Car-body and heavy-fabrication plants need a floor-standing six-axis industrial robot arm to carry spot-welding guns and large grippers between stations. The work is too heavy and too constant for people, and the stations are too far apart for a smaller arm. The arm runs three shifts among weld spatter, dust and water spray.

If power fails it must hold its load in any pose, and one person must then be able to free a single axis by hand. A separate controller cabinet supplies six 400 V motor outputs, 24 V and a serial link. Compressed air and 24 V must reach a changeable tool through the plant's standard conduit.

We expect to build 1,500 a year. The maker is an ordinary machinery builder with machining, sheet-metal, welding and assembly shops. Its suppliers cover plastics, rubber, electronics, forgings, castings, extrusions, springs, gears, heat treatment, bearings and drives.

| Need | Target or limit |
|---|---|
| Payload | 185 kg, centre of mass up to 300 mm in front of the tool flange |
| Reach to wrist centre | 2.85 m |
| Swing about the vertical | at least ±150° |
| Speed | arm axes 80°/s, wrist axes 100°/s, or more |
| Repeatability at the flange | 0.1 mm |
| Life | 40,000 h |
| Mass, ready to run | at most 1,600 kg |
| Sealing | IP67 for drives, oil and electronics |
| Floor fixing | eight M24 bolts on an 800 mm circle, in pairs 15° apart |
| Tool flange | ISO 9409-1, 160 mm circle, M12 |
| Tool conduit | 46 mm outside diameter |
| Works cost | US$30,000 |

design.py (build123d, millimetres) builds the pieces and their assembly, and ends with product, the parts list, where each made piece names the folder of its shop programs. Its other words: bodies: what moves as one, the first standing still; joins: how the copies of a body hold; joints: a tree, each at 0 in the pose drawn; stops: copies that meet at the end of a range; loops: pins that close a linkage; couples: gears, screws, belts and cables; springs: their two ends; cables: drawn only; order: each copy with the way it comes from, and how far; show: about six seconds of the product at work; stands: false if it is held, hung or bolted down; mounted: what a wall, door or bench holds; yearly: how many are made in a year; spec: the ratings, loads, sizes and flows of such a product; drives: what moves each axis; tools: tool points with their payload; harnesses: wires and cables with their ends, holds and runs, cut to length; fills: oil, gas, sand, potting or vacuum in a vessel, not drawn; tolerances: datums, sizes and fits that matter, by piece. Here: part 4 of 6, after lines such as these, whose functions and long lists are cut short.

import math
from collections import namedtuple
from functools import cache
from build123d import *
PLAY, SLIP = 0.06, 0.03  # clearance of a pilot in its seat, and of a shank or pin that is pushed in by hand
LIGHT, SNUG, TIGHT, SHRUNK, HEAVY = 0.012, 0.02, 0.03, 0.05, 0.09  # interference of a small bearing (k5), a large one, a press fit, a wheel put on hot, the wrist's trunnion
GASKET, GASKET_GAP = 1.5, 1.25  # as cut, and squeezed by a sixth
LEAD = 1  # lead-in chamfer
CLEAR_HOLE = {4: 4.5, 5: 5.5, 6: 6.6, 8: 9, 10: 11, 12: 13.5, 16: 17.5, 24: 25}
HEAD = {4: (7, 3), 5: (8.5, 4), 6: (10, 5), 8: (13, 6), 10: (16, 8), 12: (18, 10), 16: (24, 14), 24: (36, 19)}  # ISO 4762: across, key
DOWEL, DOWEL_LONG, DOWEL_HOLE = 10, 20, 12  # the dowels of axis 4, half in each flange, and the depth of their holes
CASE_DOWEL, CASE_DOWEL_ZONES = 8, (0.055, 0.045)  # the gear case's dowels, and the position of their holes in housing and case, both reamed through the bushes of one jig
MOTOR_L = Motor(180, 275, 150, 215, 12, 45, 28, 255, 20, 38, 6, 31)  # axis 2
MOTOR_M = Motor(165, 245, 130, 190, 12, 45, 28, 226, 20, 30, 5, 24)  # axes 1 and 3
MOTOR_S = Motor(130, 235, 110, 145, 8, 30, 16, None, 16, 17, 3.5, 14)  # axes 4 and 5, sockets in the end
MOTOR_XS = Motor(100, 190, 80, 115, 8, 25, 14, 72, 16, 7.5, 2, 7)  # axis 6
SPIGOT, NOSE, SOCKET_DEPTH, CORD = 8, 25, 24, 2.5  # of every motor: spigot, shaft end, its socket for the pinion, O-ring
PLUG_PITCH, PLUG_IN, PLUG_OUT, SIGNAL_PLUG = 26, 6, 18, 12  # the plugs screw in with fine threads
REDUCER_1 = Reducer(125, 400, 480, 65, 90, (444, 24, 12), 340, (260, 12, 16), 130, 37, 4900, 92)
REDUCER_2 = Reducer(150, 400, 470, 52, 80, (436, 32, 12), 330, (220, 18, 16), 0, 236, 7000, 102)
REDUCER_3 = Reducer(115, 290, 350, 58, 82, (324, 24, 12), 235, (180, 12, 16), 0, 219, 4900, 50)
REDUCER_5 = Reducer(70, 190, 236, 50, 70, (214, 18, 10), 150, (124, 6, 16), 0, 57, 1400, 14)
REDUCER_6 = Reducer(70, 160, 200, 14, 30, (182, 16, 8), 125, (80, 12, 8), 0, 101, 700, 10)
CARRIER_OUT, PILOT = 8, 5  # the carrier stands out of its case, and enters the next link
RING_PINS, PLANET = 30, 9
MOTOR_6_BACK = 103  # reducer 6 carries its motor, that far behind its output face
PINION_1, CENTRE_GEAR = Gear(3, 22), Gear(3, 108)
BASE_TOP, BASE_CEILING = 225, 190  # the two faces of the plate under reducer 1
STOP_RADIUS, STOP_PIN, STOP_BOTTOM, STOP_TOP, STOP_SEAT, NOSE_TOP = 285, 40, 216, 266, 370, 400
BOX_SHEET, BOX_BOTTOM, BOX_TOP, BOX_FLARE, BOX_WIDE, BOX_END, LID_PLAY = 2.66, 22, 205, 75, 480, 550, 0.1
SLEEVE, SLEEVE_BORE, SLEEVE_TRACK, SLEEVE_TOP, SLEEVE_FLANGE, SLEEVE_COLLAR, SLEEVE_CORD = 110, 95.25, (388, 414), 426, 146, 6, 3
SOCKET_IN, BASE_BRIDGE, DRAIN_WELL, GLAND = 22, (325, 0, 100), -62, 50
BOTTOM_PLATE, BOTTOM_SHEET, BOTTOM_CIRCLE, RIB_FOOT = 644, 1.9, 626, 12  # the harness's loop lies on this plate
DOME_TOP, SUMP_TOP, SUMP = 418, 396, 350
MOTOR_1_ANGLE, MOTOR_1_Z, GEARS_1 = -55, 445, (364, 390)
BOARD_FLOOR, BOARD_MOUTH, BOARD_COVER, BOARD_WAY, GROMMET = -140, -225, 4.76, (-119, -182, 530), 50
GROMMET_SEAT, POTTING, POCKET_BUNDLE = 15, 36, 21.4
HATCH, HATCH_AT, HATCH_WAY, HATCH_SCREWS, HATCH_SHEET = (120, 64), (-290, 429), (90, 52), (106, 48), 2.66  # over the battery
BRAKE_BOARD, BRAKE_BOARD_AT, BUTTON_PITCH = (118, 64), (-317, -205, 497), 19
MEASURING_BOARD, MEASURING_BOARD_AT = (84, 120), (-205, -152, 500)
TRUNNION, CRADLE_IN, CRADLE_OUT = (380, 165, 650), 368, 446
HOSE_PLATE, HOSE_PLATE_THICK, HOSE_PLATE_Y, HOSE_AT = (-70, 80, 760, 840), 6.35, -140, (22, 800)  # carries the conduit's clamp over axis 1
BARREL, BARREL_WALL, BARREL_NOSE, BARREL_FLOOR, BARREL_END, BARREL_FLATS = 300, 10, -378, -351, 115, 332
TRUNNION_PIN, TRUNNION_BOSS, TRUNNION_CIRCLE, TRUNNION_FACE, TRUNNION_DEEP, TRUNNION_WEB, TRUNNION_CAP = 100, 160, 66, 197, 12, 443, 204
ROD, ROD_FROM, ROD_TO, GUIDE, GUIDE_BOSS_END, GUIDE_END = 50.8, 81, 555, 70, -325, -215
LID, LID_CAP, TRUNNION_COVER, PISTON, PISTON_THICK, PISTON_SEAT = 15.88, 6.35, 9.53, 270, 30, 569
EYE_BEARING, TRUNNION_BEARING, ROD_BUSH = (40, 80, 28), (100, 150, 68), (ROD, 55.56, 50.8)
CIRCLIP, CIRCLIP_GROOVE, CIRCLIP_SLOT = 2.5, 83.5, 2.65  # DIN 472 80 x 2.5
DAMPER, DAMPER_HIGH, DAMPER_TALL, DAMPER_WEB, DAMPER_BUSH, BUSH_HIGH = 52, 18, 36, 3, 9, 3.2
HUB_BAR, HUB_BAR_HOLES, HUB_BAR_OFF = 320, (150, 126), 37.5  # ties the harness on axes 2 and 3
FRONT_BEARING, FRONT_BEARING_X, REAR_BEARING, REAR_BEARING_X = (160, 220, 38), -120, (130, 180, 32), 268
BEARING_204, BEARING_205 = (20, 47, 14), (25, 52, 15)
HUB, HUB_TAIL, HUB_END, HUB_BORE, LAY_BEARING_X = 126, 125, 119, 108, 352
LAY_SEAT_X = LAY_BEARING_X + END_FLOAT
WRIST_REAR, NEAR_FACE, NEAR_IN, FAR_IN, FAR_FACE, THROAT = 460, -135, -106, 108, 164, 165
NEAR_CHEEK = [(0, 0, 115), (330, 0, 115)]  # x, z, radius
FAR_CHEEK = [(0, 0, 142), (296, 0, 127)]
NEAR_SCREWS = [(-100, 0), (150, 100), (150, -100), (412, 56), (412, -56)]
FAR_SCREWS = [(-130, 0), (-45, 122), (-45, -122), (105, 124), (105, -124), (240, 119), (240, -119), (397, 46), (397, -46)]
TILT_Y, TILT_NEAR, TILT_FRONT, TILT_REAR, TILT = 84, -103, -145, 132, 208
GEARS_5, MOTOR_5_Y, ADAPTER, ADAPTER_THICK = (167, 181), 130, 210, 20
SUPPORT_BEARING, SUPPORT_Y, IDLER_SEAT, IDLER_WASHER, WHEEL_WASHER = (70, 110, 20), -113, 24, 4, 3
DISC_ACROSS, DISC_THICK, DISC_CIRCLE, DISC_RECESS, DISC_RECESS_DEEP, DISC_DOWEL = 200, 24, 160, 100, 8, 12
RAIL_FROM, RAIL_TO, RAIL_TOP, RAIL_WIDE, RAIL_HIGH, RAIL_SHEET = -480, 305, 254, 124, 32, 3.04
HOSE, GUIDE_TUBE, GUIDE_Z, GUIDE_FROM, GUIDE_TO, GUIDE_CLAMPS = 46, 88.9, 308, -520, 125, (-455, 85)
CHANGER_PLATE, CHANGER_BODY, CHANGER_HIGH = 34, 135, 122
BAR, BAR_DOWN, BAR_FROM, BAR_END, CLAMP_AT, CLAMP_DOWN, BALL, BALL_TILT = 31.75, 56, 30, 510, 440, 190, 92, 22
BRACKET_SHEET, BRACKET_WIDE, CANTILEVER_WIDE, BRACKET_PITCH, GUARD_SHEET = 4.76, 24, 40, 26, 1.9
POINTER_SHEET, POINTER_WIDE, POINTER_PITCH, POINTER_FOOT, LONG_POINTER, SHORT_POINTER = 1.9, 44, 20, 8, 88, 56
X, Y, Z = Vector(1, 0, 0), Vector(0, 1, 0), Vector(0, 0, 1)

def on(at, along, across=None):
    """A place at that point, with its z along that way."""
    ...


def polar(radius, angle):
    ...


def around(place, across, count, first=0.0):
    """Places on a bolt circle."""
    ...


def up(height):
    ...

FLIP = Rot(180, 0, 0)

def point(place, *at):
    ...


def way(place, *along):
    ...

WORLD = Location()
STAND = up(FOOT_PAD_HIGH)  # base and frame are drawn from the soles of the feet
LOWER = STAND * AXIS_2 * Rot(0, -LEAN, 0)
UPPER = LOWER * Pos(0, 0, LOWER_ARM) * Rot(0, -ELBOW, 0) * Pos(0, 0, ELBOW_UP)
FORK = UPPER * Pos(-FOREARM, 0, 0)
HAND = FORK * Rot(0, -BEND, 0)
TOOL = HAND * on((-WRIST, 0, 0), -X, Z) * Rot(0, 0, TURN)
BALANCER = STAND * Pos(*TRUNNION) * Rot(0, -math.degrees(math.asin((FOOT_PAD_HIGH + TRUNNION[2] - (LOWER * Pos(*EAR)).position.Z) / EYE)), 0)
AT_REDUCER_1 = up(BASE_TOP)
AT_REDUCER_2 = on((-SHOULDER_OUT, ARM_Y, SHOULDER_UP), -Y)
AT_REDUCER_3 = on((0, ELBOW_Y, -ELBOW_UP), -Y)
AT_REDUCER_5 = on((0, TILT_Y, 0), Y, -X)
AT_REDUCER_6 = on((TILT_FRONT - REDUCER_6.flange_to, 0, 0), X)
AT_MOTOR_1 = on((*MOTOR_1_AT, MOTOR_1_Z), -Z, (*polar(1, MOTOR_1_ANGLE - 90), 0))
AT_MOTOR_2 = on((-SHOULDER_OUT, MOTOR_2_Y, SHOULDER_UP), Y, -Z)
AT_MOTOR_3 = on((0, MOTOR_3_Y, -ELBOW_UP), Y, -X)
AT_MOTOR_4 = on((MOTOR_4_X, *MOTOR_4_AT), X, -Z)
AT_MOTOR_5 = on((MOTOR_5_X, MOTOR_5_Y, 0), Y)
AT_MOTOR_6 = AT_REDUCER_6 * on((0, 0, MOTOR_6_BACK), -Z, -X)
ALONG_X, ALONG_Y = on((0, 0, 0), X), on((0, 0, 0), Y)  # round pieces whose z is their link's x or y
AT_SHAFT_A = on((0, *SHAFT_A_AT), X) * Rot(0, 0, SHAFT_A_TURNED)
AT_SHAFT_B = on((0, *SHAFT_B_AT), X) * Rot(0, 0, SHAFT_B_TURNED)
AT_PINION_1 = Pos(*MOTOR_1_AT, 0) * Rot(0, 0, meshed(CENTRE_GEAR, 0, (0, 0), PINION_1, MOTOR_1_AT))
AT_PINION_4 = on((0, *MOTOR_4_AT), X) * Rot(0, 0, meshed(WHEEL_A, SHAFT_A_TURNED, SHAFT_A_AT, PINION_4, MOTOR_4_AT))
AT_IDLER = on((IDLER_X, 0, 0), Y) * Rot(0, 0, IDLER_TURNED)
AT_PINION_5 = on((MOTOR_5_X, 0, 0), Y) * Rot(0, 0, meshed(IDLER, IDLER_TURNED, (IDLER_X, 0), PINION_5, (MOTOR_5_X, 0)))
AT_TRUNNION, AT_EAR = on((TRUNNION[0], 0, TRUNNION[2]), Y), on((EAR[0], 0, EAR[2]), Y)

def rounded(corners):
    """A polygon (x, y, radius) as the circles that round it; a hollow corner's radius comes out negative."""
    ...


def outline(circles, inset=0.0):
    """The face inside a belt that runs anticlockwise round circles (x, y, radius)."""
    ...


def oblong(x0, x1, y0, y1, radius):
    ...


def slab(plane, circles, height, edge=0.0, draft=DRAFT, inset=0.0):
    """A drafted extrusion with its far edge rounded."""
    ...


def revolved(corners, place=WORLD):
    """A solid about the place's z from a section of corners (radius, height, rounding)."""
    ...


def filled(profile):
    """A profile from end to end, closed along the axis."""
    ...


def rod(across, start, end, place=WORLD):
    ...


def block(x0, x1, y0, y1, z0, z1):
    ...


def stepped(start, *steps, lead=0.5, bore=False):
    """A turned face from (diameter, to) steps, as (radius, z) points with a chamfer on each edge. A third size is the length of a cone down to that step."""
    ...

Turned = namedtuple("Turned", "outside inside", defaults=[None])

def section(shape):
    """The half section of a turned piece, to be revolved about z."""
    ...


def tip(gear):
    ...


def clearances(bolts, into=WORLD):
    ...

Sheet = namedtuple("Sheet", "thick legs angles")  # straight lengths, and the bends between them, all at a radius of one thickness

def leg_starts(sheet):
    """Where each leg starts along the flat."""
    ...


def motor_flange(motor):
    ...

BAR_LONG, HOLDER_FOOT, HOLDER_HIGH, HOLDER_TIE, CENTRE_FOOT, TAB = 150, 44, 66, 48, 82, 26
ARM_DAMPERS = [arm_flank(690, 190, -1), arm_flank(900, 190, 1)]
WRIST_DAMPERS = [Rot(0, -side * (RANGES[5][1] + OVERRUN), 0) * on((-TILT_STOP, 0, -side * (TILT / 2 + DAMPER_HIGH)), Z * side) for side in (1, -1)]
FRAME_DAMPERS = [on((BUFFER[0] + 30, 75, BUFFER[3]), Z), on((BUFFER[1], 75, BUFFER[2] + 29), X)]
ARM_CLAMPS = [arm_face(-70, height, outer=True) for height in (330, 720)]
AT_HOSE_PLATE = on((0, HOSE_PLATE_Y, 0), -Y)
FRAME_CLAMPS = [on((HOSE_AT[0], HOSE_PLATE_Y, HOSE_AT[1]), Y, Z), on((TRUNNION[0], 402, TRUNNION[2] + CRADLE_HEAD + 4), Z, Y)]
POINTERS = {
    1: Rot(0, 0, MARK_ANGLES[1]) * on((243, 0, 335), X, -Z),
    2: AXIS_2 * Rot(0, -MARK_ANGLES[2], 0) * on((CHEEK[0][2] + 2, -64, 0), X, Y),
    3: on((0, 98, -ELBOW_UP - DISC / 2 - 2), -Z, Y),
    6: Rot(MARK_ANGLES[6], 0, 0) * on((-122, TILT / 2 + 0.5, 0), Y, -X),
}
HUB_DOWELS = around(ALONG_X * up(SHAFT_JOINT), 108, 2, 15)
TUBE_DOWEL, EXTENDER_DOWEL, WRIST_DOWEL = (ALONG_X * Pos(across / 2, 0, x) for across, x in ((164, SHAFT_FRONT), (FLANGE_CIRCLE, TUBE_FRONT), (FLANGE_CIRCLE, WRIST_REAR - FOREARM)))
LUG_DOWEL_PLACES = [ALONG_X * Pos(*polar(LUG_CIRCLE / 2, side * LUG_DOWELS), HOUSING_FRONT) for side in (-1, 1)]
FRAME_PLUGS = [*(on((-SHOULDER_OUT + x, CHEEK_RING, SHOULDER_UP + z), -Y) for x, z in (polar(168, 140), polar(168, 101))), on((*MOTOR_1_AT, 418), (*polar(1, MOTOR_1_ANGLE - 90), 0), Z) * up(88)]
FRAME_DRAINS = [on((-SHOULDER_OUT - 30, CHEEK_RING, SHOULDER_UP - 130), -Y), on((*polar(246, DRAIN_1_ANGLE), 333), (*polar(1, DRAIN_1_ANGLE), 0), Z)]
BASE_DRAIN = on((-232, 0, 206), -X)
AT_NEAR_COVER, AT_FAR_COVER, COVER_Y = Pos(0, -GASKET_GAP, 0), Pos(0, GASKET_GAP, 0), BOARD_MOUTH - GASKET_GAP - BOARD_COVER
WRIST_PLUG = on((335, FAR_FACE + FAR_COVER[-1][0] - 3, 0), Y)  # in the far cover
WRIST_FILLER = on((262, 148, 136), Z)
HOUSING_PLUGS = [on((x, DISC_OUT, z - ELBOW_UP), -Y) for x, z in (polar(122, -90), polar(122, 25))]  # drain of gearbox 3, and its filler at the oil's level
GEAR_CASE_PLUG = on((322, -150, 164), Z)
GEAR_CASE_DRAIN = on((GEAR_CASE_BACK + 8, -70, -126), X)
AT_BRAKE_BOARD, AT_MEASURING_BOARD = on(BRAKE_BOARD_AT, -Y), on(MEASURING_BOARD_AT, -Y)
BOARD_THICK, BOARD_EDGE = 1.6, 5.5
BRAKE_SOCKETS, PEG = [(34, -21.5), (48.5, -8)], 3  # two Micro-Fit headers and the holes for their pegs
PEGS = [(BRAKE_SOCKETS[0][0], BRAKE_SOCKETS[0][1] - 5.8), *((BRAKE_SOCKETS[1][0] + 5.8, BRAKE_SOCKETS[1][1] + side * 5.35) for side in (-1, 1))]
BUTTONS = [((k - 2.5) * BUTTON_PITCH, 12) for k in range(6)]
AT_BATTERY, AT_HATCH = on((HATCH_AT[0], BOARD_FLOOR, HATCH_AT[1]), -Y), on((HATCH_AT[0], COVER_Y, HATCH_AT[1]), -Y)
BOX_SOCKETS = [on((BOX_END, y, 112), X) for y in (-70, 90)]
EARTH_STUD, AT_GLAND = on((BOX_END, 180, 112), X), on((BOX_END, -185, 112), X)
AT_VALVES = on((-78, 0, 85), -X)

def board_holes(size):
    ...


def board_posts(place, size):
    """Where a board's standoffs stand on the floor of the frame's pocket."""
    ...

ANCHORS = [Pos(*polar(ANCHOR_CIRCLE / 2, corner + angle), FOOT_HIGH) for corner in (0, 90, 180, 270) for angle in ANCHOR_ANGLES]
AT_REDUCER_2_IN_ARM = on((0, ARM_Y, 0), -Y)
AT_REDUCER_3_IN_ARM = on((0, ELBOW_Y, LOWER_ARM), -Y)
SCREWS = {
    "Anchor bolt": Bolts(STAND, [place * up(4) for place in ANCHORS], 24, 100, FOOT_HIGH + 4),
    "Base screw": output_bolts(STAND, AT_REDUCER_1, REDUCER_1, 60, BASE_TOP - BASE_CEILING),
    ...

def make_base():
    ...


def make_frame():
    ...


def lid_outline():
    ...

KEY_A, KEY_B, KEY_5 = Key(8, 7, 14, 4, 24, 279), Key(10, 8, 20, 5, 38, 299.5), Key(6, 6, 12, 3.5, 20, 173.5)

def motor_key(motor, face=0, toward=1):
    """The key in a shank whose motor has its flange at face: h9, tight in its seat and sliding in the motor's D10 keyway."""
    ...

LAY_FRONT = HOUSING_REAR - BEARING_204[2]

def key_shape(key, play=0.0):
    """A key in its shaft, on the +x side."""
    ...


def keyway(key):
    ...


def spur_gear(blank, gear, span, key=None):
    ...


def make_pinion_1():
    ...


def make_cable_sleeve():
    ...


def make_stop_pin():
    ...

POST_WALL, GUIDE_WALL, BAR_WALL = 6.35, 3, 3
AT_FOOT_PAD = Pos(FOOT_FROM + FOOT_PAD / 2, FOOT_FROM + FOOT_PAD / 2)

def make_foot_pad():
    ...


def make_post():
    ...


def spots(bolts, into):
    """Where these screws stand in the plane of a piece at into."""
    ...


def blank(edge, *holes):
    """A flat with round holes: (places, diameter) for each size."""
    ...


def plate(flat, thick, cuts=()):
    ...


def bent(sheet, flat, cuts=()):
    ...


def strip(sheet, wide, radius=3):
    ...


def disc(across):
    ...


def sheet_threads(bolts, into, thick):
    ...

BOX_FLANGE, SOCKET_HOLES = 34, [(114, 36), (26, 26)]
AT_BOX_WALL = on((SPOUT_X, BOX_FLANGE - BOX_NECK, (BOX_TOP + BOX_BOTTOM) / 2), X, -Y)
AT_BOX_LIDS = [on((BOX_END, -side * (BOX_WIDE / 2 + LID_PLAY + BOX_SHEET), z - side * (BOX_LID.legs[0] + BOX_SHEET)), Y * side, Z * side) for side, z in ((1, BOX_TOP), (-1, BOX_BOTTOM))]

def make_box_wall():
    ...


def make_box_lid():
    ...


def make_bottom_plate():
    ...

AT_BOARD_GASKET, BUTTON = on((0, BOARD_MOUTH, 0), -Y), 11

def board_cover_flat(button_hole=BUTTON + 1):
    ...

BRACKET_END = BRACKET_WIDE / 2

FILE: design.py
BRACKET_HOLES = [(BRACKET_END, 0), (BRACKET_END + BRACKET_PITCH, 0)]
HOLDER = Sheet(BRACKET_SHEET, [BRACKET_END + HOLDER_FOOT, HOLDER_HIGH], [90])
CENTRE_SHEET = Sheet(BRACKET_SHEET, [BRACKET_END + CENTRE_FOOT, TAB], [90])
HUB_SHEET = Sheet(BRACKET_SHEET, [BRACKET_WIDE + 3, TAB], [90])
AT_BRACKET, UPRIGHT_BACK = Pos(-BRACKET_END, 0, 0), 2 * BRACKET_SHEET  # an upright's back lies that far beyond the foot


def cable_bar_flat():
    return blank(outline(oblong(0, BAR_LONG + BRACKET_END, -CANTILEVER_WIDE / 2, CANTILEVER_WIDE / 2, 6)), (BRACKET_HOLES, CLEAR_HOLE[6]))


def make_cable_bar():
    return plate(cable_bar_flat(), BRACKET_SHEET)


def hub_bar_flat():
    """A bar across the hub, with a tab for the strap."""
    end = leg_starts(HUB_SHEET)[1] + TAB
    half = [(0, HUB_BAR / 2, 8), (BRACKET_WIDE, HUB_BAR / 2, 8), (BRACKET_WIDE, 9, 2), (end, 9, 4)]
    edge = outline(rounded(half + [(x, -y, radius) for x, y, radius in half[::-1]]))
    return blank(edge, ([(BRACKET_END, side * y) for y in HUB_BAR_HOLES for side in (-1, 1)], CLEAR_HOLE[6]))


def make_hub_bar():
    return bent(HUB_SHEET, hub_bar_flat())


def centre_holder_flat():
    return blank(strip(CENTRE_SHEET, CANTILEVER_WIDE, 6), (BRACKET_HOLES, CLEAR_HOLE[6]))


def make_centre_holder():
    return bent(CENTRE_SHEET, centre_holder_flat())


def cable_holder_flat():
    tie = leg_starts(HOLDER)[1] + HOLDER_TIE - 2 * BRACKET_SHEET
    with BuildSketch() as flat:
        add(blank(strip(HOLDER, BRACKET_WIDE, 6), (BRACKET_HOLES, CLEAR_HOLE[6])))
        with Locations((tie - 11, 0), (tie + 11, 0)):
            SlotOverall(14, 5, rotation=90, mode=Mode.SUBTRACT)  # for the cable tie
    return flat.sketch


def make_cable_holder():
    return bent(HOLDER, cable_holder_flat())


RAIL = Sheet(RAIL_SHEET, [RAIL_HIGH - 2 * RAIL_SHEET, RAIL_WIDE - 4 * RAIL_SHEET, RAIL_HIGH - 2 * RAIL_SHEET], [90, 90])
AT_RAIL = on(((RAIL_FROM + RAIL_TO) / 2, -RAIL_WIDE / 2, RAIL_TOP - RAIL_HIGH), Y, Z)


def rail_flat():
    middle = leg_starts(RAIL)[1] + RAIL.legs[1] / 2
    holes = [([(middle + place.position.Y, place.position.X - AT_RAIL.position.X) for place in bolts.places], CLEAR_HOLE[bolts.size]) for bolts in (SCREWS["Rail screw"], SCREWS["Guide clamp screw"])]
    return blank(strip(RAIL, RAIL_TO - RAIL_FROM), *holes)


def make_rail():
    return bent(RAIL, rail_flat())


AT_LID = ALONG_X * up(BARREL_END)
AT_LID_CAP, AT_TRUNNION_COVER = AT_LID * up(LID), AT_TRUNNION * up(CRADLE_OUT)


def balancer_lid_flat():
    return blank(outline(lid_outline()), ([(0, 0)], 100))


def balancer_lid_cuts():
    return [*clearances(SCREWS["Lid screw"], AT_LID), *sheet_threads(SCREWS["Lid cap screw"], AT_LID, LID)]


def make_balancer_lid():
    return plate(balancer_lid_flat(), LID, balancer_lid_cuts())


def lid_cap_flat():
    return blank(disc(148), (spots(SCREWS["Lid cap screw"], AT_LID_CAP), CLEAR_HOLE[6]))


def make_lid_cap():
    return plate(lid_cap_flat(), LID_CAP)


def trunnion_cover_flat():
    return blank(disc(TRUNNION_CAP), ([(0, 0)], TRUNNION_PIN + 28), (spots(SCREWS["Trunnion cover screw"], AT_TRUNNION_COVER), CLEAR_HOLE[8]))


def make_trunnion_cover():
    return plate(trunnion_cover_flat(), TRUNNION_COVER)


def hatch_outline(size=HATCH):
    return outline(oblong(-size[0] / 2, size[0] / 2, -size[1] / 2, size[1] / 2, 4))


def battery_hatch_flat():
    return blank(hatch_outline(), (spots(SCREWS["Hatch screw"], AT_HATCH), CLEAR_HOLE[4]))


def make_battery_hatch():
    return plate(battery_hatch_flat(), HATCH_SHEET)


def hose_plate_flat():
    return blank(outline(oblong(*HOSE_PLATE, 10)), (spots(SCREWS["Hose plate screw"], AT_HOSE_PLATE), CLEAR_HOLE[8]))


def hose_plate_cuts():
    return sheet_threads(SCREWS["Plate clamp screw"], AT_HOSE_PLATE, HOSE_PLATE_THICK)


def make_hose_plate():
    return plate(hose_plate_flat(), HOSE_PLATE_THICK, hose_plate_cuts())


def pointer_flat(long):
    half = [(-POINTER_FOOT, POINTER_WIDE / 2, 3), (POINTER_FOOT + 4, POINTER_WIDE / 2, 3), (long, 1.5, 1)]
    return blank(outline(rounded(half + [(x, -y, radius) for x, y, radius in half[::-1]])), ([(0, side * POINTER_PITCH / 2) for side in (-1, 1)], CLEAR_HOLE[4]))


def make_long_pointer():
    return plate(pointer_flat(LONG_POINTER), POINTER_SHEET)


def make_short_pointer():
    return plate(pointer_flat(SHORT_POINTER), POINTER_SHEET)


# ================================================================ gaskets
AT_NEAR_GASKET, AT_FAR_GASKET = on((0, NEAR_FACE, 0), -Y), on((0, FAR_FACE, 0), Y)


def cover_gasket_flat(cheek, screws):
    """The rim of a wrist cover, with a lobe round each screw."""
    with BuildSketch() as opening:
        add(outline(cheek, 11))
        with Locations(*screws):
            Circle(10, mode=Mode.SUBTRACT)
        fillet([corner for corner in opening.vertices() if min(math.dist(tuple(corner)[:2], screw) for screw in screws) < 10.1], 3)
    return blank(outline(cheek, 1) - opening.sketch, (screws, CLEAR_HOLE[8]))


def near_gasket_flat():
    return cover_gasket_flat(NEAR_CHEEK, NEAR_SCREWS)


def make_near_gasket():
    return plate(near_gasket_flat(), GASKET)


def far_gasket_flat():
    return cover_gasket_flat(FAR_CHEEK, FAR_SCREWS)


def make_far_gasket():
    return plate(far_gasket_flat(), GASKET)


def board_gasket_flat():
    """It backs the whole cover, and closes round the buttons."""
    return board_cover_flat(BUTTON - 0.5)


def make_board_gasket():
    return plate(board_gasket_flat(), GASKET)


def make_hatch_gasket():
    return plate(battery_hatch_flat(), GASKET)


# ================================================================ damper and boards
def make_damper(high=DAMPER_HIGH):
    with BuildPart() as damper:
        add(slab(Plane.XY, oblong(-DAMPER / 2, DAMPER / 2, -DAMPER / 2, DAMPER / 2, 9), high, edge=3, draft=4))
        add(revolved(filled([(DAMPER_BUSH / 2 - 0.2, 0), (DAMPER_BUSH / 2 - 0.1, DAMPER_WEB), (7, DAMPER_WEB), (7 + high / 36, high)])), mode=Mode.SUBTRACT)
    return damper.part


def make_tall_damper():
    return make_damper(DAMPER_TALL)


def board_outline(size):
    return outline(oblong(-size[0] / 2, size[0] / 2, -size[1] / 2, size[1] / 2, 2))


def board(size, *holes):
    return plate(blank(board_outline(size), (board_holes(size), 4.3), *holes), BOARD_THICK)


def make_brake_board():
    return board(BRAKE_BOARD, (PEGS, PEG))


def make_measuring_board():
    return board(MEASURING_BOARD)


def ring(inner, outer, start, end):
    return revolved([(inner / 2, start), (outer / 2, start), (outer / 2, end), (inner / 2, end)])


def quartered(corners):
    """A fourfold outline from the corners between +x and +y."""
    return rounded([(*tuple(Vector(x, y).rotate(Axis.Z, angle))[:2], r) for angle in (0, 90, 180, 270) for x, y, r in corners])


def o_ring(seat, at):
    return Solid.make_torus(seat / 2 - 0.3 * CORD, CORD / 2, Plane.XY.offset(at))


def o_ring_groove(seat, at):
    return ring(seat - 1.6 * CORD, seat + 2, at - 0.66 * CORD, at + 0.66 * CORD)


def shaft_thread(motor):
    """In the floor of the socket: place, size, depth."""
    return up(NOSE - SOCKET_DEPTH + 0.5), *((8, 24) if motor.socket > 22 else (5, 14))


def motor_plugs(motor):
    """The mouths of the power and the signal socket."""
    if motor.plugs_at is None:
        return [on((0, side * PLUG_PITCH / 2, -motor.length), -Z) for side in (1, -1)]
    return [on((motor.size / 2, side * PLUG_PITCH / 2, -motor.plugs_at), X) for side in (1, -1)]


MotorParts = namedtuple("MotorParts", "housing stator rotor bearing brake resolver cap o_ring bearings_at")


def make_motor(motor):
    half, flange, hollow = motor.size / 2, motor_flange(motor), motor.size - 16
    neck, stator_end = round(0.17 * motor.length) - motor.length, round(-0.62 * motor.length)
    race, wide = 1.7 * motor.shaft, round(0.3 * motor.shaft)
    shield = stator_end - 6 - wide
    screw, room = motor.circle / 2 / math.sqrt(2), HEAD[motor.screw][0] / 2 + 2
    bevel = 2 * screw - room * math.sqrt(2) - half
    sockets = [rod(across, -PLUG_IN - 2, 1, place) for place, across in zip(motor_plugs(motor), (motor.plug, SIGNAL_PLUG))]
    with BuildPart() as housing:
        add(slab(Plane.XY, oblong(-half, half, -half, half, 14), -flange, draft=0))
        add(slab(Plane.XY.offset(-flange), quartered([(half, screw - room, 3), (screw - room, screw - room, room), (screw - room, half, 3)]), neck + flange, draft=0))
        add(revolved(filled(stepped(0, (motor.spigot, SPIGOT)))))
        add(o_ring_groove(motor.spigot, SPIGOT / 2), mode=Mode.SUBTRACT)
        add(revolved(filled([(motor.shaft / 2 + 0.5, SPIGOT), (motor.shaft / 2 + 0.5, wide - flange), (race / 2, wide - flange), (race / 2, -flange), (hollow / 2, -flange), (hollow / 2, shield + wide), (race / 2, shield + wide), (race / 2, shield), (hollow / 2, shield), (hollow / 2, neck)])), mode=Mode.SUBTRACT)
        add([rod(CLEAR_HOLE[motor.screw], -flange, 0, place) for place in around(WORLD, motor.circle, 4, 45)] + sockets, mode=Mode.SUBTRACT)
    with BuildPart() as cap:
        add(slab(Plane.XY.offset(neck), quartered([(half, bevel, 8), (bevel, half, 8)]), -motor.length - neck, edge=4, draft=0))
        add([rod(hollow - 4, 8 - motor.length, neck), *sockets], mode=Mode.SUBTRACT)
    gap, tail = round(0.56 * hollow), 14 - motor.length
    with BuildPart() as rotor:
        revolve(section(Turned(stepped(tail, (20, shield), (motor.shaft, stator_end + 12), (gap - 2, -flange - 16), (motor.shaft, NOSE)))), Axis.Z)
        add(revolved(filled(stepped(NOSE - SOCKET_DEPTH, (motor.socket, NOSE + 0.01), bore=True)[1:])), mode=Mode.SUBTRACT)
        add([keyway(motor_key(motor)) & rod(motor.shaft, NOSE - SOCKET_DEPTH, NOSE), *tapped_holes([shaft_thread(motor)])], mode=Mode.SUBTRACT)
    windings = [(gap / 2, stator_end + 14), (gap / 2 + 4, stator_end + 14), (gap / 2 + 4, stator_end, 5), (hollow / 2 - 6, stator_end, 5), (hollow / 2 - 6, stator_end + 14), (hollow / 2, stator_end + 14)]
    stator = revolved(windings + [(r, stator_end - flange - 4 - z, *rest) for r, z, *rest in windings[::-1]])
    return MotorParts(housing.part, stator, rotor.part, ring(motor.shaft + 0.06, race, 0, wide), ring(20.2, hollow - 12, neck + 1, shield), ring(20.2, 52, 8 - motor.length, 28 - motor.length),
                      cap.part, o_ring(motor.spigot, SPIGOT / 2), [up(-flange), up(shield)])


def make_plug(thread):
    with BuildPart() as plug:
        add(rod(thread, -PLUG_IN, 0))
        add(slab(Plane.XY, hexagon(thread + 3), 7, draft=0))
        add(revolved(filled([(thread / 2 + 1, 7), (thread / 2 + 1, PLUG_OUT - 4, 2), (thread / 2 - 0.5, PLUG_OUT)])))
    return plug.part


ReducerParts = namedtuple("ReducerParts", "case carrier bearing seal disc crank o_ring bearings_at discs_at cranks_at")


def crank_circle(reducer):
    return (reducer.bore + reducer.carrier) / 4 if reducer.bore else 0.26 * reducer.carrier


def sun(reducer):
    """Across the input gear's teeth."""
    return reducer.bore + 14 if reducer.bore else round(0.12 * reducer.carrier)


def carrier_threads(reducer):
    across, count, size = reducer.out
    return [] if reducer is REDUCER_5 else [(place * FLIP, size, round(0.3 * reducer.length) - 5) for place in around(WORLD, across, count, 180 / count)]


def case_threads(reducer):
    places = around(up(MOTOR_6_BACK), MOTOR_XS.circle, 4, 45)
    return [(place, MOTOR_XS.screw, 14) for place in places] if reducer is REDUCER_6 else []


def tapped_holes(holes):
    return [rod(size, -deep, 0, place) for place, size, deep in holes]


def make_reducer(reducer):
    c, rim, length = reducer.carrier / 2, reducer.body / 2, reducer.length
    front, back = round(0.3 * length), length - PLANET - 3
    seal = round(0.3 * (front - CARRIER_OUT))
    race, wide = c + 0.6 * (rim - c), front - CARRIER_OUT - seal
    pin, throw, thick = 0.3 * (rim - c), 1, (back - wide - front) / 2
    journal, centre = round(0.2 * c), reducer.bore or sun(reducer) + 6
    cranks = around(WORLD, 2 * crank_circle(reducer), 3)
    pillar = 0.15 * c if reducer is REDUCER_5 else 0.125 * c  # reducer 5 is screwed on through its pillars
    pillars = [[(*polar(0.83 * c, angle + off), pillar) for off in (-12, 12)] for angle in (60, 180, 300)]
    groove = reducer.flange_from - 12 if reducer is REDUCER_5 else reducer.flange_to + 7
    across, count, size = reducer.case
    with BuildPart() as case:
        steps = [(reducer.body, reducer.flange_from), (reducer.flange, reducer.flange_to), (reducer.body, length)]
        revolve(section(Turned(stepped(CARRIER_OUT, *steps[:2 if reducer.flange_to == length else 3], lead=LEAD), [(race, CARRIER_OUT), (race, length)])), Axis.Z)
        add([rod(pin, front, back - wide, place) for place in around(WORLD, 2 * race, RING_PINS)])
        if reducer is REDUCER_6:
            add(revolved([(race - 4, length), (rim - 2, length), (rim - 2, length + 5), (71, length + 7), (71, MOTOR_6_BACK), (MOTOR_XS.spigot / 2 + PLAY / 2, MOTOR_6_BACK), (MOTOR_XS.spigot / 2 + PLAY / 2, length + 12), (race - 4, length + 4)]))
        add([rod(CLEAR_HOLE[size], reducer.flange_from, reducer.flange_to, place) for place in around(WORLD, across, count, 180 / count)], mode=Mode.SUBTRACT)
        add([o_ring_groove(reducer.body, groove), *tapped_holes(case_threads(reducer))], mode=Mode.SUBTRACT)
    with BuildPart() as carrier:
        revolve(section(Turned(stepped(0, (reducer.carrier, front), lead=0.8))), Axis.Z)
        add([slab(Plane.XY.offset(front), circles, 2 * thick, draft=0) for circles in pillars])
        add(rod(reducer.carrier, back - wide, back))
        add([rod(journal + 0.1, front - 4, back, place) for place in cranks], mode=Mode.SUBTRACT)
        add([rod(centre, 0 if reducer.bore else front, back), rod(centre + 3.2, back - 7.1, back - 3.9), *tapped_holes(carrier_threads(reducer))], mode=Mode.SUBTRACT)
        if reducer is REDUCER_5:
            add([rod(CLEAR_HOLE[reducer.out[2]], -back, 0, AT_REDUCER_5.inverse() * place) for place in SCREWS["Tilt screw"].places], mode=Mode.SUBTRACT)
    tips, step = race - pin / 2 - throw - 0.3, 180 / (RING_PINS - 1)  # the lobes clear the pins
    lobes = [Edge.make_three_point_arc(*(polar(tips - throw + throw * (-1) ** k * (t == 0.5), (k + t) * step) for t in (0, 0.5, 1))) for k in range(2 * RING_PINS - 2)]
    with BuildPart() as lobed:
        extrude(Face(Wire(lobes)), amount=thick - 1, dir=Z)
        add([slab(Plane.XY, circles, thick, draft=0, inset=-throw - 0.5) for circles in pillars], mode=Mode.SUBTRACT)
        add([rod(journal + 6.1, 0, thick, place) for place in cranks] + [rod(centre + 4, 0, thick)], mode=Mode.SUBTRACT)
    discs = [Pos(throw, 0, front + 0.5), Pos(-throw, 0, front + thick + 0.5)]
    with BuildPart() as crank:
        add(rod(journal, front - 4, back + 1))
        add([rod(journal + 6, 0, thick - 1, place) for place in discs])
        add(rod(2 * crank_circle(reducer) - sun(reducer) - 0.6, back + 1, back + 1 + PLANET))
    return ReducerParts(case.part, carrier.part, ring(2 * c + 0.06, 2 * race, 0, wide), ring(2 * c - 0.24 * (race - c), 2 * race, CARRIER_OUT, CARRIER_OUT + seal), lobed.part, crank.part,
                        o_ring(reducer.body, groove), [up(front - wide), up(back - wide)], discs, cranks)


def pilot(across, back):
    """An input gear's journal in the carrier, with the collar that keeps it."""
    return (across - 0.1, back - 7), (across + 3, back - 4), (across - 0.1, back)


def make_input_gear(reducer, motor, face):
    """From the reducer's planets to a keyed shank, over which a motor slides until its flange is at face."""
    back = reducer.length - PLANET - 3
    return revolved(filled(stepped(back - 10, *pilot(sun(reducer) + 6, back), (sun(reducer), reducer.length), (motor.socket + 6, face - NOSE), (motor.socket - SLIP, face - 2)))) - key_shape(motor_key(motor, face, -1))


WHEEL_5_THREAD = (up(GEARS_5[1] - TILT_Y - 0.3), 8, 20)


def make_input_shaft():
    """Wheel 5 is pushed on over its key, and clamped to the shoulder by a screw in the shaft's end."""
    back, key = REDUCER_5.length - PLANET - 3, KEY_5._replace(middle=KEY_5.middle - TILT_Y)
    shaft = revolved(filled(stepped(back - 14, *pilot(sun(REDUCER_5) + 6, back), (sun(REDUCER_5), REDUCER_5.length), (28, GEARS_5[0] - TILT_Y), (key.shaft - SLIP, WHEEL_5_THREAD[0].position.Z))))
    return shaft - key_shape(key) - tapped_holes([WHEEL_5_THREAD])


def make_centre_gear():
    back, span = REDUCER_1.length - PLANET - 3, [z - BASE_TOP for z in (GEARS_1[0] + 2, GEARS_1[1] - 2)]
    shape = Turned(stepped(back - 16, *pilot(REDUCER_1.bore, back), (sun(REDUCER_1), span[0]), (tip(CENTRE_GEAR), span[1])), stepped(back - 16, (SLEEVE + 6, span[1]), bore=True))
    return spur_gear(shape, CENTRE_GEAR, span)


# ================================================================ standard parts
def hexagon(flats):
    return rounded([polar(flats / math.sqrt(3), angle) for angle in range(0, 360, 60)])


@cache
def make_screw(size, length):
    across, key = HEAD[size]
    with BuildPart() as screw:
        add(rod(size, -length, 0))
        if size == 24:
            add(slab(Plane.XY, hexagon(across), 15, draft=0))
        else:
            add(rod(across, 0, size))
            add(slab(Plane.XY.offset(size), hexagon(key), -0.55 * size, draft=0), mode=Mode.SUBTRACT)
    return screw.part


def screws(name):
    bolts = SCREWS[name]
    return [bolts.link * place * make_screw(bolts.size, bolts.length) for place in bolts.places]


def make_nut(thread, flats, high):
    return slab(Plane.XY, hexagon(flats), high, draft=0) - rod(thread, 0, high)


def make_clinch_nut(size, across):
    return rod(across, 0, 2) + rod(size + 1.4, -0.9, 0) - rod(size, -1, 2)


def clinched(name):
    """Where the nuts of these screws stand on the inside of the box wall."""
    return [STAND * place * up(-SCREWS[name].grip - BOX_SHEET) * FLIP for place in SCREWS[name].places]


def make_flange_nut():
    return make_nut(6, 10, 6) + ring(6, 14.2, 0, 1.1)


def make_set_screw(size, length):
    return rod(size, -length, 0) - slab(Plane.XY, hexagon(size / 2), -0.4 * length, draft=0)


def make_dowel(across, long):
    return revolved(filled(stepped(0, (across, long), lead=across / 10)))


def make_circlip():
    outer, lug, back, gap = CIRCLIP_GROOVE / 2, 8.5, 7, 10
    with BuildPart() as clip:
        with BuildSketch():
            Circle(outer + back)
            with Locations((0, -0.2 * back)):
                Circle(outer - 0.8 * back, mode=Mode.SUBTRACT)
            with Locations((0, -outer)):
                Rectangle(gap + 14, 2 * lug + 2)
            Circle(outer, mode=Mode.INTERSECT)
            Rectangle(gap, 2 * outer, align=(Align.CENTER, Align.MAX), mode=Mode.SUBTRACT)
            with Locations(*((side * (gap / 2 + 3.5), 6 - outer) for side in (-1, 1))):
                Circle(1.5, mode=Mode.SUBTRACT)  # for the pliers
        extrude(amount=CIRCLIP)
    return clip.part


def make_damper_bush():
    return ring(CLEAR_HOLE[6], DAMPER_BUSH, 0, BUSH_HIGH) + ring(CLEAR_HOLE[6], 13, BUSH_HIGH - 1, BUSH_HIGH)


def make_oil_plug():
    return rod(20, -14, 0) + rod(25, 0, 4) - slab(Plane.XY.offset(4), hexagon(10), -8, draft=0)


def make_standoff(high):
    return slab(Plane.XY, hexagon(7), high, draft=0) + rod(4, -6, 0) - rod(4, high - 8, high)


def bearing_rings(sizes, start, near=None, far=None):
    """Inner and outer ring; a taper roller bearing parts from radius near to radius far."""
    inner, outer, wide = sizes
    near, far = near or (inner + 8.6) / 2, far or (inner + 8.6) / 2
    return (revolved([(inner / 2, start, 1), (near, start), (far, start + wide), (inner / 2, start + wide, 1)]),
            revolved([(near + 0.1, start), (outer / 2, start, 1), (outer / 2, start + wide, 1), (far + 0.1, start + wide)]))


def make_trunnion_bearing():
    inner, outer, wide = TRUNNION_BEARING
    start, race = TRUNNION[1] + TRUNNION_FACE, (inner + outer) / 4
    return bearing_rings((inner, outer, CRADLE_OUT - 6 - start), start, race, race)[0], bearing_rings(TRUNNION_BEARING, CRADLE_OUT - wide, race, race)[1]


def make_seal(inner, outer, wide, start):
    """A lip seal, open toward the oil at +z."""
    i, o = inner / 2, outer / 2
    return revolved([(i + 1.5, start), (o, start, 0.8), (o, start + wide, 0.8), (o - 2, start + wide), (o - 2, start + 2.5), (i + 3, start + 2.5), (i + 2.5, start + 0.8 * wide), (i, start + 0.8 * wide), (i, start + 0.5 * wide)])


def make_grommet():
    """A cup with a lip on each side of the wall; its floor closes round the cables and keeps the resin in."""
    r, back = GROMMET / 2, -GROMMET_SEAT
    return revolved([(POCKET_BUNDLE / 2, back - 3), (r, back - 3), (r + 1.5, back), (r + 0.4, back), (r + 0.4, 0), (r + 3, 0), (r + 3, 4, 1), (POTTING / 2, 4), (POTTING / 2, back), (POCKET_BUNDLE / 2, back)])


def make_potting():
    return ring(POCKET_BUNDLE, POTTING, -GROMMET_SEAT, 4)


def make_socket(hole, half):
    """A coupler through the box wall: the cabinet's cable is plugged in outside, the harness's sealed hood inside."""
    with BuildPart() as socket:
        add(slab(Plane.XY, oblong(-half - 6, half + 6, -23, 23, 4), 4, draft=0))
        add(slab(Plane.XY.offset(-SOCKET_IN), oblong(-hole[0] / 2 + 0.5, hole[0] / 2 - 0.5, -hole[1] / 2 + 0.5, hole[1] / 2 - 0.5, 5), 50, draft=0))
        add(slab(Plane.XY.offset(28), oblong(-hole[0] / 2 + 3, hole[0] / 2 - 3, -hole[1] / 2 + 3, hole[1] / 2 - 3, 3), -14, draft=0), mode=Mode.SUBTRACT)
        add([rod(CLEAR_HOLE[4], 0, 4, Pos(x, y)) for x in (-half, half) for y in (-16, 16)], mode=Mode.SUBTRACT)
    return socket.part


def make_battery():
    with BuildPart() as battery:
        add(slab(Plane.XY, oblong(-42, 42, -12, 12, 4), 3, draft=0))
        add(slab(Plane.XY, oblong(-29, 29, -24, 24, 5), 22, edge=3, draft=0))
        add([rod(CLEAR_HOLE[4], 0, 3, Pos(x, 0)) for x in (-36, 36)], mode=Mode.SUBTRACT)
    return battery.part


def make_button():
    return block(-6, 6, -6, 6, 0, 8) + revolved(filled([(BUTTON / 2, 8), (BUTTON / 2, 30, 2)]))


# ================================================================ hose package and tool changer
def make_guide_clamp():
    high = GUIDE_Z - RAIL_TOP
    with BuildPart() as clamp:
        add(slab(Plane.YZ.offset(-24), [(0, high, 56), (-44, 6, 6), (44, 6, 6)], 48, edge=2, draft=0))
        add([rod(118, x, x + 8, on((0, 0, high), X)) & block(-30, 30, -70, 70, 20, 200) for x in (-18, 10)])
        add([rod(GUIDE_TUBE, -30, 30, on((0, 0, high), X)), *tapped_holes(GUIDE_CLAMP_THREADS)], mode=Mode.SUBTRACT)
    return clamp.part


def make_guide_bush():
    """Covers an end of the guide tube, which lies toward -z."""
    bore_ = GUIDE_TUBE / 2 - GUIDE_WALL
    return revolved([(bore_ - 1, -20), (bore_ + 0.4, -17), (bore_ + 0.4, 0), (GUIDE_TUBE / 2, 0), (GUIDE_TUBE / 2, 6, 2), (30, 6, 5), (30, -20, 3)])


def make_bar_plug():
    bore_ = BAR / 2 - BAR_WALL
    return revolved(filled([(bore_ - 1, -14), (bore_ + 0.3, -12), (bore_ + 0.3, 0), (BAR / 2, 0), (BAR / 2, 3, 2)]))


def make_conduit_gland():
    """Its thread goes through the box wall; the conduit lies inside the box, and the user's hoses and cable come in from outside."""
    return slab(Plane.XY, hexagon(GLAND + 5), 8, draft=0) + rod(GLAND, -16, 0) + rod(GLAND + 2, 8, 20) - rod(HOSE - 6, -16, 20)


GUIDE_CLAMP_THREADS = [(Pos(0, y) * FLIP, 8, 16) for y in (-36, 36)]
HOSE_CLAMP_HIGH = 50


def make_hose_clamp():
    with BuildPart() as clamp:
        add(slab(Plane.XY, oblong(-20, 20, -54, 54, 8), 8, draft=0))
        add(slab(Plane.YZ.offset(-20), [(0, HOSE_CLAMP_HIGH, 32), (-18, 6, 4), (18, 6, 4)], 40, draft=0))
        add([rod(HOSE, -30, 30, on((0, 0, HOSE_CLAMP_HIGH), X)), *(rod(CLEAR_HOLE[8], 0, 8, Pos(0, y)) for y in (-42, 42))], mode=Mode.SUBTRACT)
    return clamp.part


AT_TOOL_DOWEL = Pos(DISC_CIRCLE / 2, 0, 0)
VALVE_THREADS = [(place * up(-8), 6, 12) for place in SCREWS["Valve screw"].places]

def make_tool_changer():
    with BuildPart() as changer:
        add(revolved(filled([(105, 0), (105, CHANGER_PLATE, 3), (CHANGER_BODY / 2, CHANGER_PLATE), (CHANGER_BODY / 2, CHANGER_HIGH - 24), (CHANGER_BODY / 2 + 4, CHANGER_HIGH - 24), (CHANGER_BODY / 2 + 4, CHANGER_HIGH, 4), (30, CHANGER_HIGH), (30, CHANGER_HIGH + 14, 6)])))
        add(revolved(filled(stepped(1 - DISC_RECESS_DEEP, (DISC_RECESS - PLAY, 1), lead=LEAD))))
        add([ring(7, 15, 100, 107).moved(Rot(0, 0, angle) * on((0, 0, CHANGER_PLATE / 2), X)) for angle in (58, 76)])  # air ports
        add(block(AT_VALVES.position.X, 0, -25, 25, 48, CHANGER_HIGH - 1))
        add(block(40, 100, -26, 26, CHANGER_PLATE - 1, BAR_DOWN + 24))
        add([rod(BAR, BAR_FROM, 120, on((0, 0, BAR_DOWN), X)), *tapped_holes(VALVE_THREADS)], mode=Mode.SUBTRACT)
        with BuildSketch(AT_TOOL_DOWEL):  # the spigot centres it, so the dowel lies in a radial slot
            SlotOverall(DISC_DOWEL + 2, DISC_DOWEL + 0.1)
        extrude(amount=13, mode=Mode.SUBTRACT)
        add([revolved(filled([(CLEAR_HOLE[12] / 2, -30), (CLEAR_HOLE[12] / 2, 0), (10, 0), (10, 110)]), place) for place in SCREWS["Tool screw"].places], mode=Mode.SUBTRACT)
    return changer.part


def make_valve_block():
    with BuildPart() as valves:
        add(slab(Plane.XY, oblong(-26, 26, -35, 35, 4), 8, draft=0))
        add(block(-26, 26, -19, 19, 8, 172))
        add([block(-22, 22, -44, -19, z, z + 22) for z in (60, 88, 116, 144)])
        add([rod(22, 172, 196, Pos(x, 0)) for x in (-14, 14)])
        add([rod(CLEAR_HOLE[6], 0, 8, Pos(0, y)) for y in (-27, 27)], mode=Mode.SUBTRACT)
    return valves.part


AT_BALL = Pos(CLAMP_AT, 0, CLAMP_DOWN) * Rot(0, 90 - BALL_TILT, 0)


def make_ball_holder():
    with BuildPart() as holder:
        add(slab(Plane.YZ.offset(CLAMP_AT - 48), oblong(-34, 34, BAR_DOWN - 26, BAR_DOWN + 30, 14), 96, edge=4, draft=0))
        add(revolved(filled([(30, BAR_DOWN + 28), (30, BAR_DOWN + 46, 6), (19, BAR_DOWN + 52), (19, CLAMP_DOWN - 46)]), Pos(CLAMP_AT, 0, 0)))
        add(revolved(filled([(BALL / 2 + 11, -17, 5), (BALL / 2 + 11, 17, 5)]), AT_BALL))
        heads = [Pos(CLAMP_AT + x, y, z) * turn for x in (-32, 32) for y in (-23, 23) for z, turn in ((BAR_DOWN - 16, FLIP), (BAR_DOWN + 20, WORLD))]
        add([place * (rod(13, 0, 15) - slab(Plane.XY.offset(15), hexagon(6), -4, draft=0)) for place in heads])
        add([block(CLAMP_AT - 50, CLAMP_AT + 50, y - 2, y + 2, BAR_DOWN - 1, BAR_DOWN + 1) for y in (-34, 34)], mode=Mode.SUBTRACT)
        add([rod(BAR, 0, BAR_END, on((0, 0, BAR_DOWN), X)), AT_BALL * revolved(filled(BALL_BODY))], mode=Mode.SUBTRACT)
    return holder.part


BALL_FLOOR, RING_WIDE = -32, 34
BALL_BODY = [(32, -44), (BALL / 2, -22, 20), (BALL / 2, 22, 20), (34, 36), (34, 44), (44, 56, 10), (44, 92, 14), (30, 104)]


def make_hose_ball():
    return revolved([*BALL_BODY, (HOSE / 2, BALL_BODY[-1][1]), (HOSE / 2, BALL_FLOOR), (0, BALL_FLOOR), (0, BALL_BODY[0][1])])


def make_hose_ring():
    return revolved([(HOSE / 2, -RING_WIDE / 2), (HOSE / 2 + 7, -RING_WIDE / 2, 3), (HOSE / 2 + 16, 0, 12), (HOSE / 2 + 7, RING_WIDE / 2, 3), (HOSE / 2, RING_WIDE / 2)])


# ================================================================ assembly
MOTOR_1, MOTOR_2, MOTOR_3, MOTOR_4, MOTOR_5, MOTOR_6 = STAND * AT_MOTOR_1, STAND * AT_MOTOR_2, UPPER * AT_MOTOR_3, UPPER * AT_MOTOR_4, FORK * AT_MOTOR_5, HAND * AT_MOTOR_6
MOTORS = {1: (MOTOR_1, MOTOR_M), 2: (MOTOR_2, MOTOR_L), 3: (MOTOR_3, MOTOR_M), 4: (MOTOR_4, MOTOR_S), 5: (MOTOR_5, MOTOR_S), 6: (MOTOR_6, MOTOR_XS)}
GEARBOX_1, GEARBOX_2, GEARBOX_3, GEARBOX_5, GEARBOX_6 = STAND * AT_REDUCER_1, STAND * AT_REDUCER_2, UPPER * AT_REDUCER_3, FORK * AT_REDUCER_5, HAND * AT_REDUCER_6
CARRIER_2, CARRIER_3, CARRIER_5 = LOWER * AT_REDUCER_2_IN_ARM, LOWER * AT_REDUCER_3_IN_ARM, HAND * AT_REDUCER_5
ROLL = UPPER * ALONG_X
LAY_BEARINGS = [UPPER * AT_SHAFT_A * up(LAY_FRONT), UPPER * AT_SHAFT_B * up(LAY_FRONT), UPPER * AT_SHAFT_A * up(LAY_BEARING_X)]
LAY_SEATS = [*LAY_BEARINGS[:2], UPPER * AT_SHAFT_A * up(LAY_SEAT_X)]
IDLER_BEARING = FORK * AT_IDLER * up(GEARS_5[0])
PINIONS = {1: STAND * AT_PINION_1, 4: UPPER * AT_PINION_4, 5: FORK * AT_PINION_5}
KEYED_TO = {**PINIONS, 2: GEARBOX_2, 3: GEARBOX_3, 6: GEARBOX_6}
ROTORS = {axis: on(place.position, way(place, 0, 0, 1), way(KEYED_TO[axis], 1, 0, 0)) for axis, (place, _) in MOTORS.items()}
DAMPERS = [*(STAND * place for place in FRAME_DAMPERS), *(LOWER * place for place in ARM_DAMPERS[::-1]), *(FORK * place for place in WRIST_DAMPERS)]  # three tall ones, then three low
DOWELS = [UPPER * place for place in (*LUG_DOWEL_PLACES, *HUB_DOWELS, TUBE_DOWEL, EXTENDER_DOWEL, WRIST_DOWEL)]
LONG_POINTERS = [STAND * POINTERS[1], STAND * POINTERS[2], UPPER * POINTERS[3]]
HOSE_CLAMPS = [*(LOWER * place for place in ARM_CLAMPS), *(STAND * place for place in FRAME_CLAMPS)]
EARTH_RING = 0.8  # the ring terminal lies between the two nuts
AT_EARTH_NUT = STAND * EARTH_STUD * up(-BOX_SHEET) * FLIP
GUIDE_ENDS = [UPPER * on((x, 0, GUIDE_Z), out) for x, out in ((GUIDE_FROM, -X), (GUIDE_TO, X))]
OIL_PLUGS = [*(STAND * place for place in (BASE_DRAIN, *FRAME_PLUGS, *FRAME_DRAINS)), *(UPPER * place for place in (*HOUSING_PLUGS, GEAR_CASE_PLUG, GEAR_CASE_DRAIN)), FORK * AT_FAR_COVER * WRIST_PLUG, FORK * WRIST_FILLER]
AT_SPRINGS = BALANCER * ALONG_X * up(BARREL_FLOOR)
BALL_AT = TOOL * AT_BALL
HOSE_LOOP = [point(STAND, *at) for at in ((15, -35, 1800), (-55, -120, 1693), (-70, -200, 1555), (-47, -300, 1405), (-23, -400, 1213), (-57, -480, 1060), (-145, -560, 944))]
HOSE_RINGS = [point(STAND, *at) for at in ((-250, -608, 893), (-315, -624, 886), (-374, -614, 905), (-420, -580, 944), (-454, -528, 990))]


def headings(points):
    """The way that a smooth line takes at each point between the first and the last."""
    return [tuple(round(v, 3) for v in (Vector(b) - Vector(a)).normalized()) for a, b in zip(points, points[2:])]


RING_WAYS = headings([HOSE_LOOP[-1], *HOSE_RINGS, point(BALL_AT, 0, 0, BALL_BODY[-1][1])])
AT_RINGS = [on(at, along) for at, along in zip(HOSE_RINGS, RING_WAYS)]


def make_hose_end():
    """The stretch of conduit that the protectors stiffen, from the first of them into the ball."""
    straights = [Edge.make_line(point(place, 0, 0, -RING_WIDE / 2), point(place, 0, 0, RING_WIDE / 2)) for place in AT_RINGS]
    straights.append(Edge.make_line(point(BALL_AT, 0, 0, BALL_BODY[-1][1]), point(BALL_AT, 0, 0, BALL_FLOOR)))
    bends = [Edge.make_spline([a @ 1, b @ 0], tangents=[a % 1, b % 0]) for a, b in zip(straights, straights[1:])]
    with BuildPart() as hose:
        with BuildSketch(Plane(straights[0] @ 0, z_dir=straights[0] % 0)):
            Circle(HOSE / 2)
            Circle(HOSE / 2 - 3, mode=Mode.SUBTRACT)
        sweep(path=Wire([*straights, *bends]))
    return hose.part


if __name__ == "__main__":
    large, medium, small, compact = (make_motor(motor) for motor in (MOTOR_L, MOTOR_M, MOTOR_S, MOTOR_XS))
    r1, r2, r3, r5, r6 = (make_reducer(reducer) for reducer in (REDUCER_1, REDUCER_2, REDUCER_3, REDUCER_5, REDUCER_6))
    front_cone, front_cup = bearing_rings(FRONT_BEARING, FRONT_BEARING_X, 101, 94)
    rear_cone, rear_cup = bearing_rings(REAR_BEARING, REAR_BEARING_X - REAR_BEARING[2], 76, 83)
    inner_204, outer_204 = bearing_rings(BEARING_204, 0)
    inner_205, outer_205 = bearing_rings(BEARING_205, 0)
    support_inner, support_outer = bearing_rings(SUPPORT_BEARING, SUPPORT_Y - SUPPORT_BEARING[2], 44, 44)
    eye_inner, eye_outer = bearing_rings(EYE_BEARING, -EYE_BEARING[2] / 2, 28, 28)
    trunnion_inner, trunnion_outer = make_trunnion_bearing()
    washer, dowel, flange_dowel, oil_plug = ring(25, 44, 0, 4), make_dowel(CASE_DOWEL, DOWEL_LONG), make_dowel(DOWEL, DOWEL_LONG), make_oil_plug()
    large_plug, small_plug, signal_plug = make_plug(MOTOR_L.plug), make_plug(MOTOR_S.plug), make_plug(SIGNAL_PLUG)
    lid_nut, socket_nut, small_key = make_clinch_nut(5, 8.7), make_clinch_nut(4, 7.9), key_shape(motor_key(MOTOR_S))
    large_key = key_shape(motor_key(MOTOR_M))
    long_standoff, short_standoff = (make_standoff(BOARD_FLOOR - at[1]) for at in (BRAKE_BOARD_AT, MEASURING_BOARD_AT))
    foot_pad, box_lid, hub_bar, cable_holder, damper, post = make_foot_pad(), make_box_lid(), make_hub_bar(), make_cable_holder(), make_damper(), make_post()
    fork_plug, bell_screw, damper_bush, guide_bush = make_set_screw(8, 10), make_set_screw(5, 8), make_damper_bush(), make_guide_bush()
    tall_damper, long_pointer, rod_bush = make_tall_damper(), make_long_pointer(), ring(ROD + PLAY, ROD_BUSH[1] + TIGHT, 0, ROD_BUSH[2])
    button, guide_clamp, hose_clamp, hose_ring = make_button(), make_guide_clamp(), make_hose_clamp(), make_hose_ring()
    assembly = Compound(children=[
        *[Rot(0, 0, corner) * AT_FOOT_PAD * foot_pad for corner in (0, 90, 180, 270)],  # Foot pad
        STAND * make_base(),  # Base-1
        STAND * make_cable_sleeve(),  # Cable sleeve-1
        STAND * up(RIB_FOOT - BOTTOM_SHEET) * make_bottom_plate(),  # Bottom plate-1
        STAND * up(BASE_CEILING + SLEEVE_CORD / 2 + 0.5) * Solid.make_torus((SLEEVE + SLEEVE_CORD) / 2, SLEEVE_CORD / 2),  # Sleeve O-ring-1
        STAND * AT_BOX_WALL * make_box_wall(),  # Box wall-1
        *[STAND * place * box_lid for place in AT_BOX_LIDS],  # Box lid
        *[place * lid_nut for place in clinched("Box lid screw")],  # Box lid nut
        *[place * socket_nut for place in clinched("Socket screw")],  # Socket nut
        STAND * AT_GLAND * make_conduit_gland(),  # Conduit gland-1
        STAND * AT_GLAND * up(-BOX_SHEET) * FLIP * make_nut(GLAND, GLAND + 10, 6),  # Gland nut-1
        STAND * BOX_SOCKETS[0] * make_socket(SOCKET_HOLES[0], 65),  # Power socket-1
        STAND * BOX_SOCKETS[1] * make_socket(SOCKET_HOLES[1], 16),  # Signal socket-1
        AT_EARTH_NUT * make_nut(6, 10, 5.2),  # Earth nut-1
        AT_EARTH_NUT * up(5.2 + EARTH_RING) * make_flange_nut(),  # Earth lock nut-1
        *[STAND * place * washer for place in ANCHORS],  # Anchor washer
        STAND * make_frame(),  # Frame-1
        STAND * FLIP * make_seal(SLEEVE, SLEEVE + 20, 12, -SUMP_TOP - 13),  # Sleeve seal-1
        STAND * Pos(-STOP_RADIUS, 0, 0) * make_stop_pin(),  # Stop pin-1
        PINIONS[1] * make_pinion_1(),  # Pinion 1-1
        *[ROTORS[axis] * large_key for axis in (1, 2, 3)],  # Large pinion key
        *[ROTORS[axis] * Pos((MOTORS[axis][1].socket - MOTOR_S.socket) / 2, 0) * small_key for axis in (4, 5, 6)],  # Small pinion key
        *[STAND * place * long_standoff for place in board_posts(AT_BRAKE_BOARD, BRAKE_BOARD)],  # Long standoff
        *[STAND * place * short_standoff for place in board_posts(AT_MEASURING_BOARD, MEASURING_BOARD)],  # Short standoff
        STAND * AT_BRAKE_BOARD * make_brake_board(),  # Brake board-1
        *[STAND * AT_BRAKE_BOARD * Pos(x, y, BOARD_THICK) * button for x, y in BUTTONS],  # Brake button
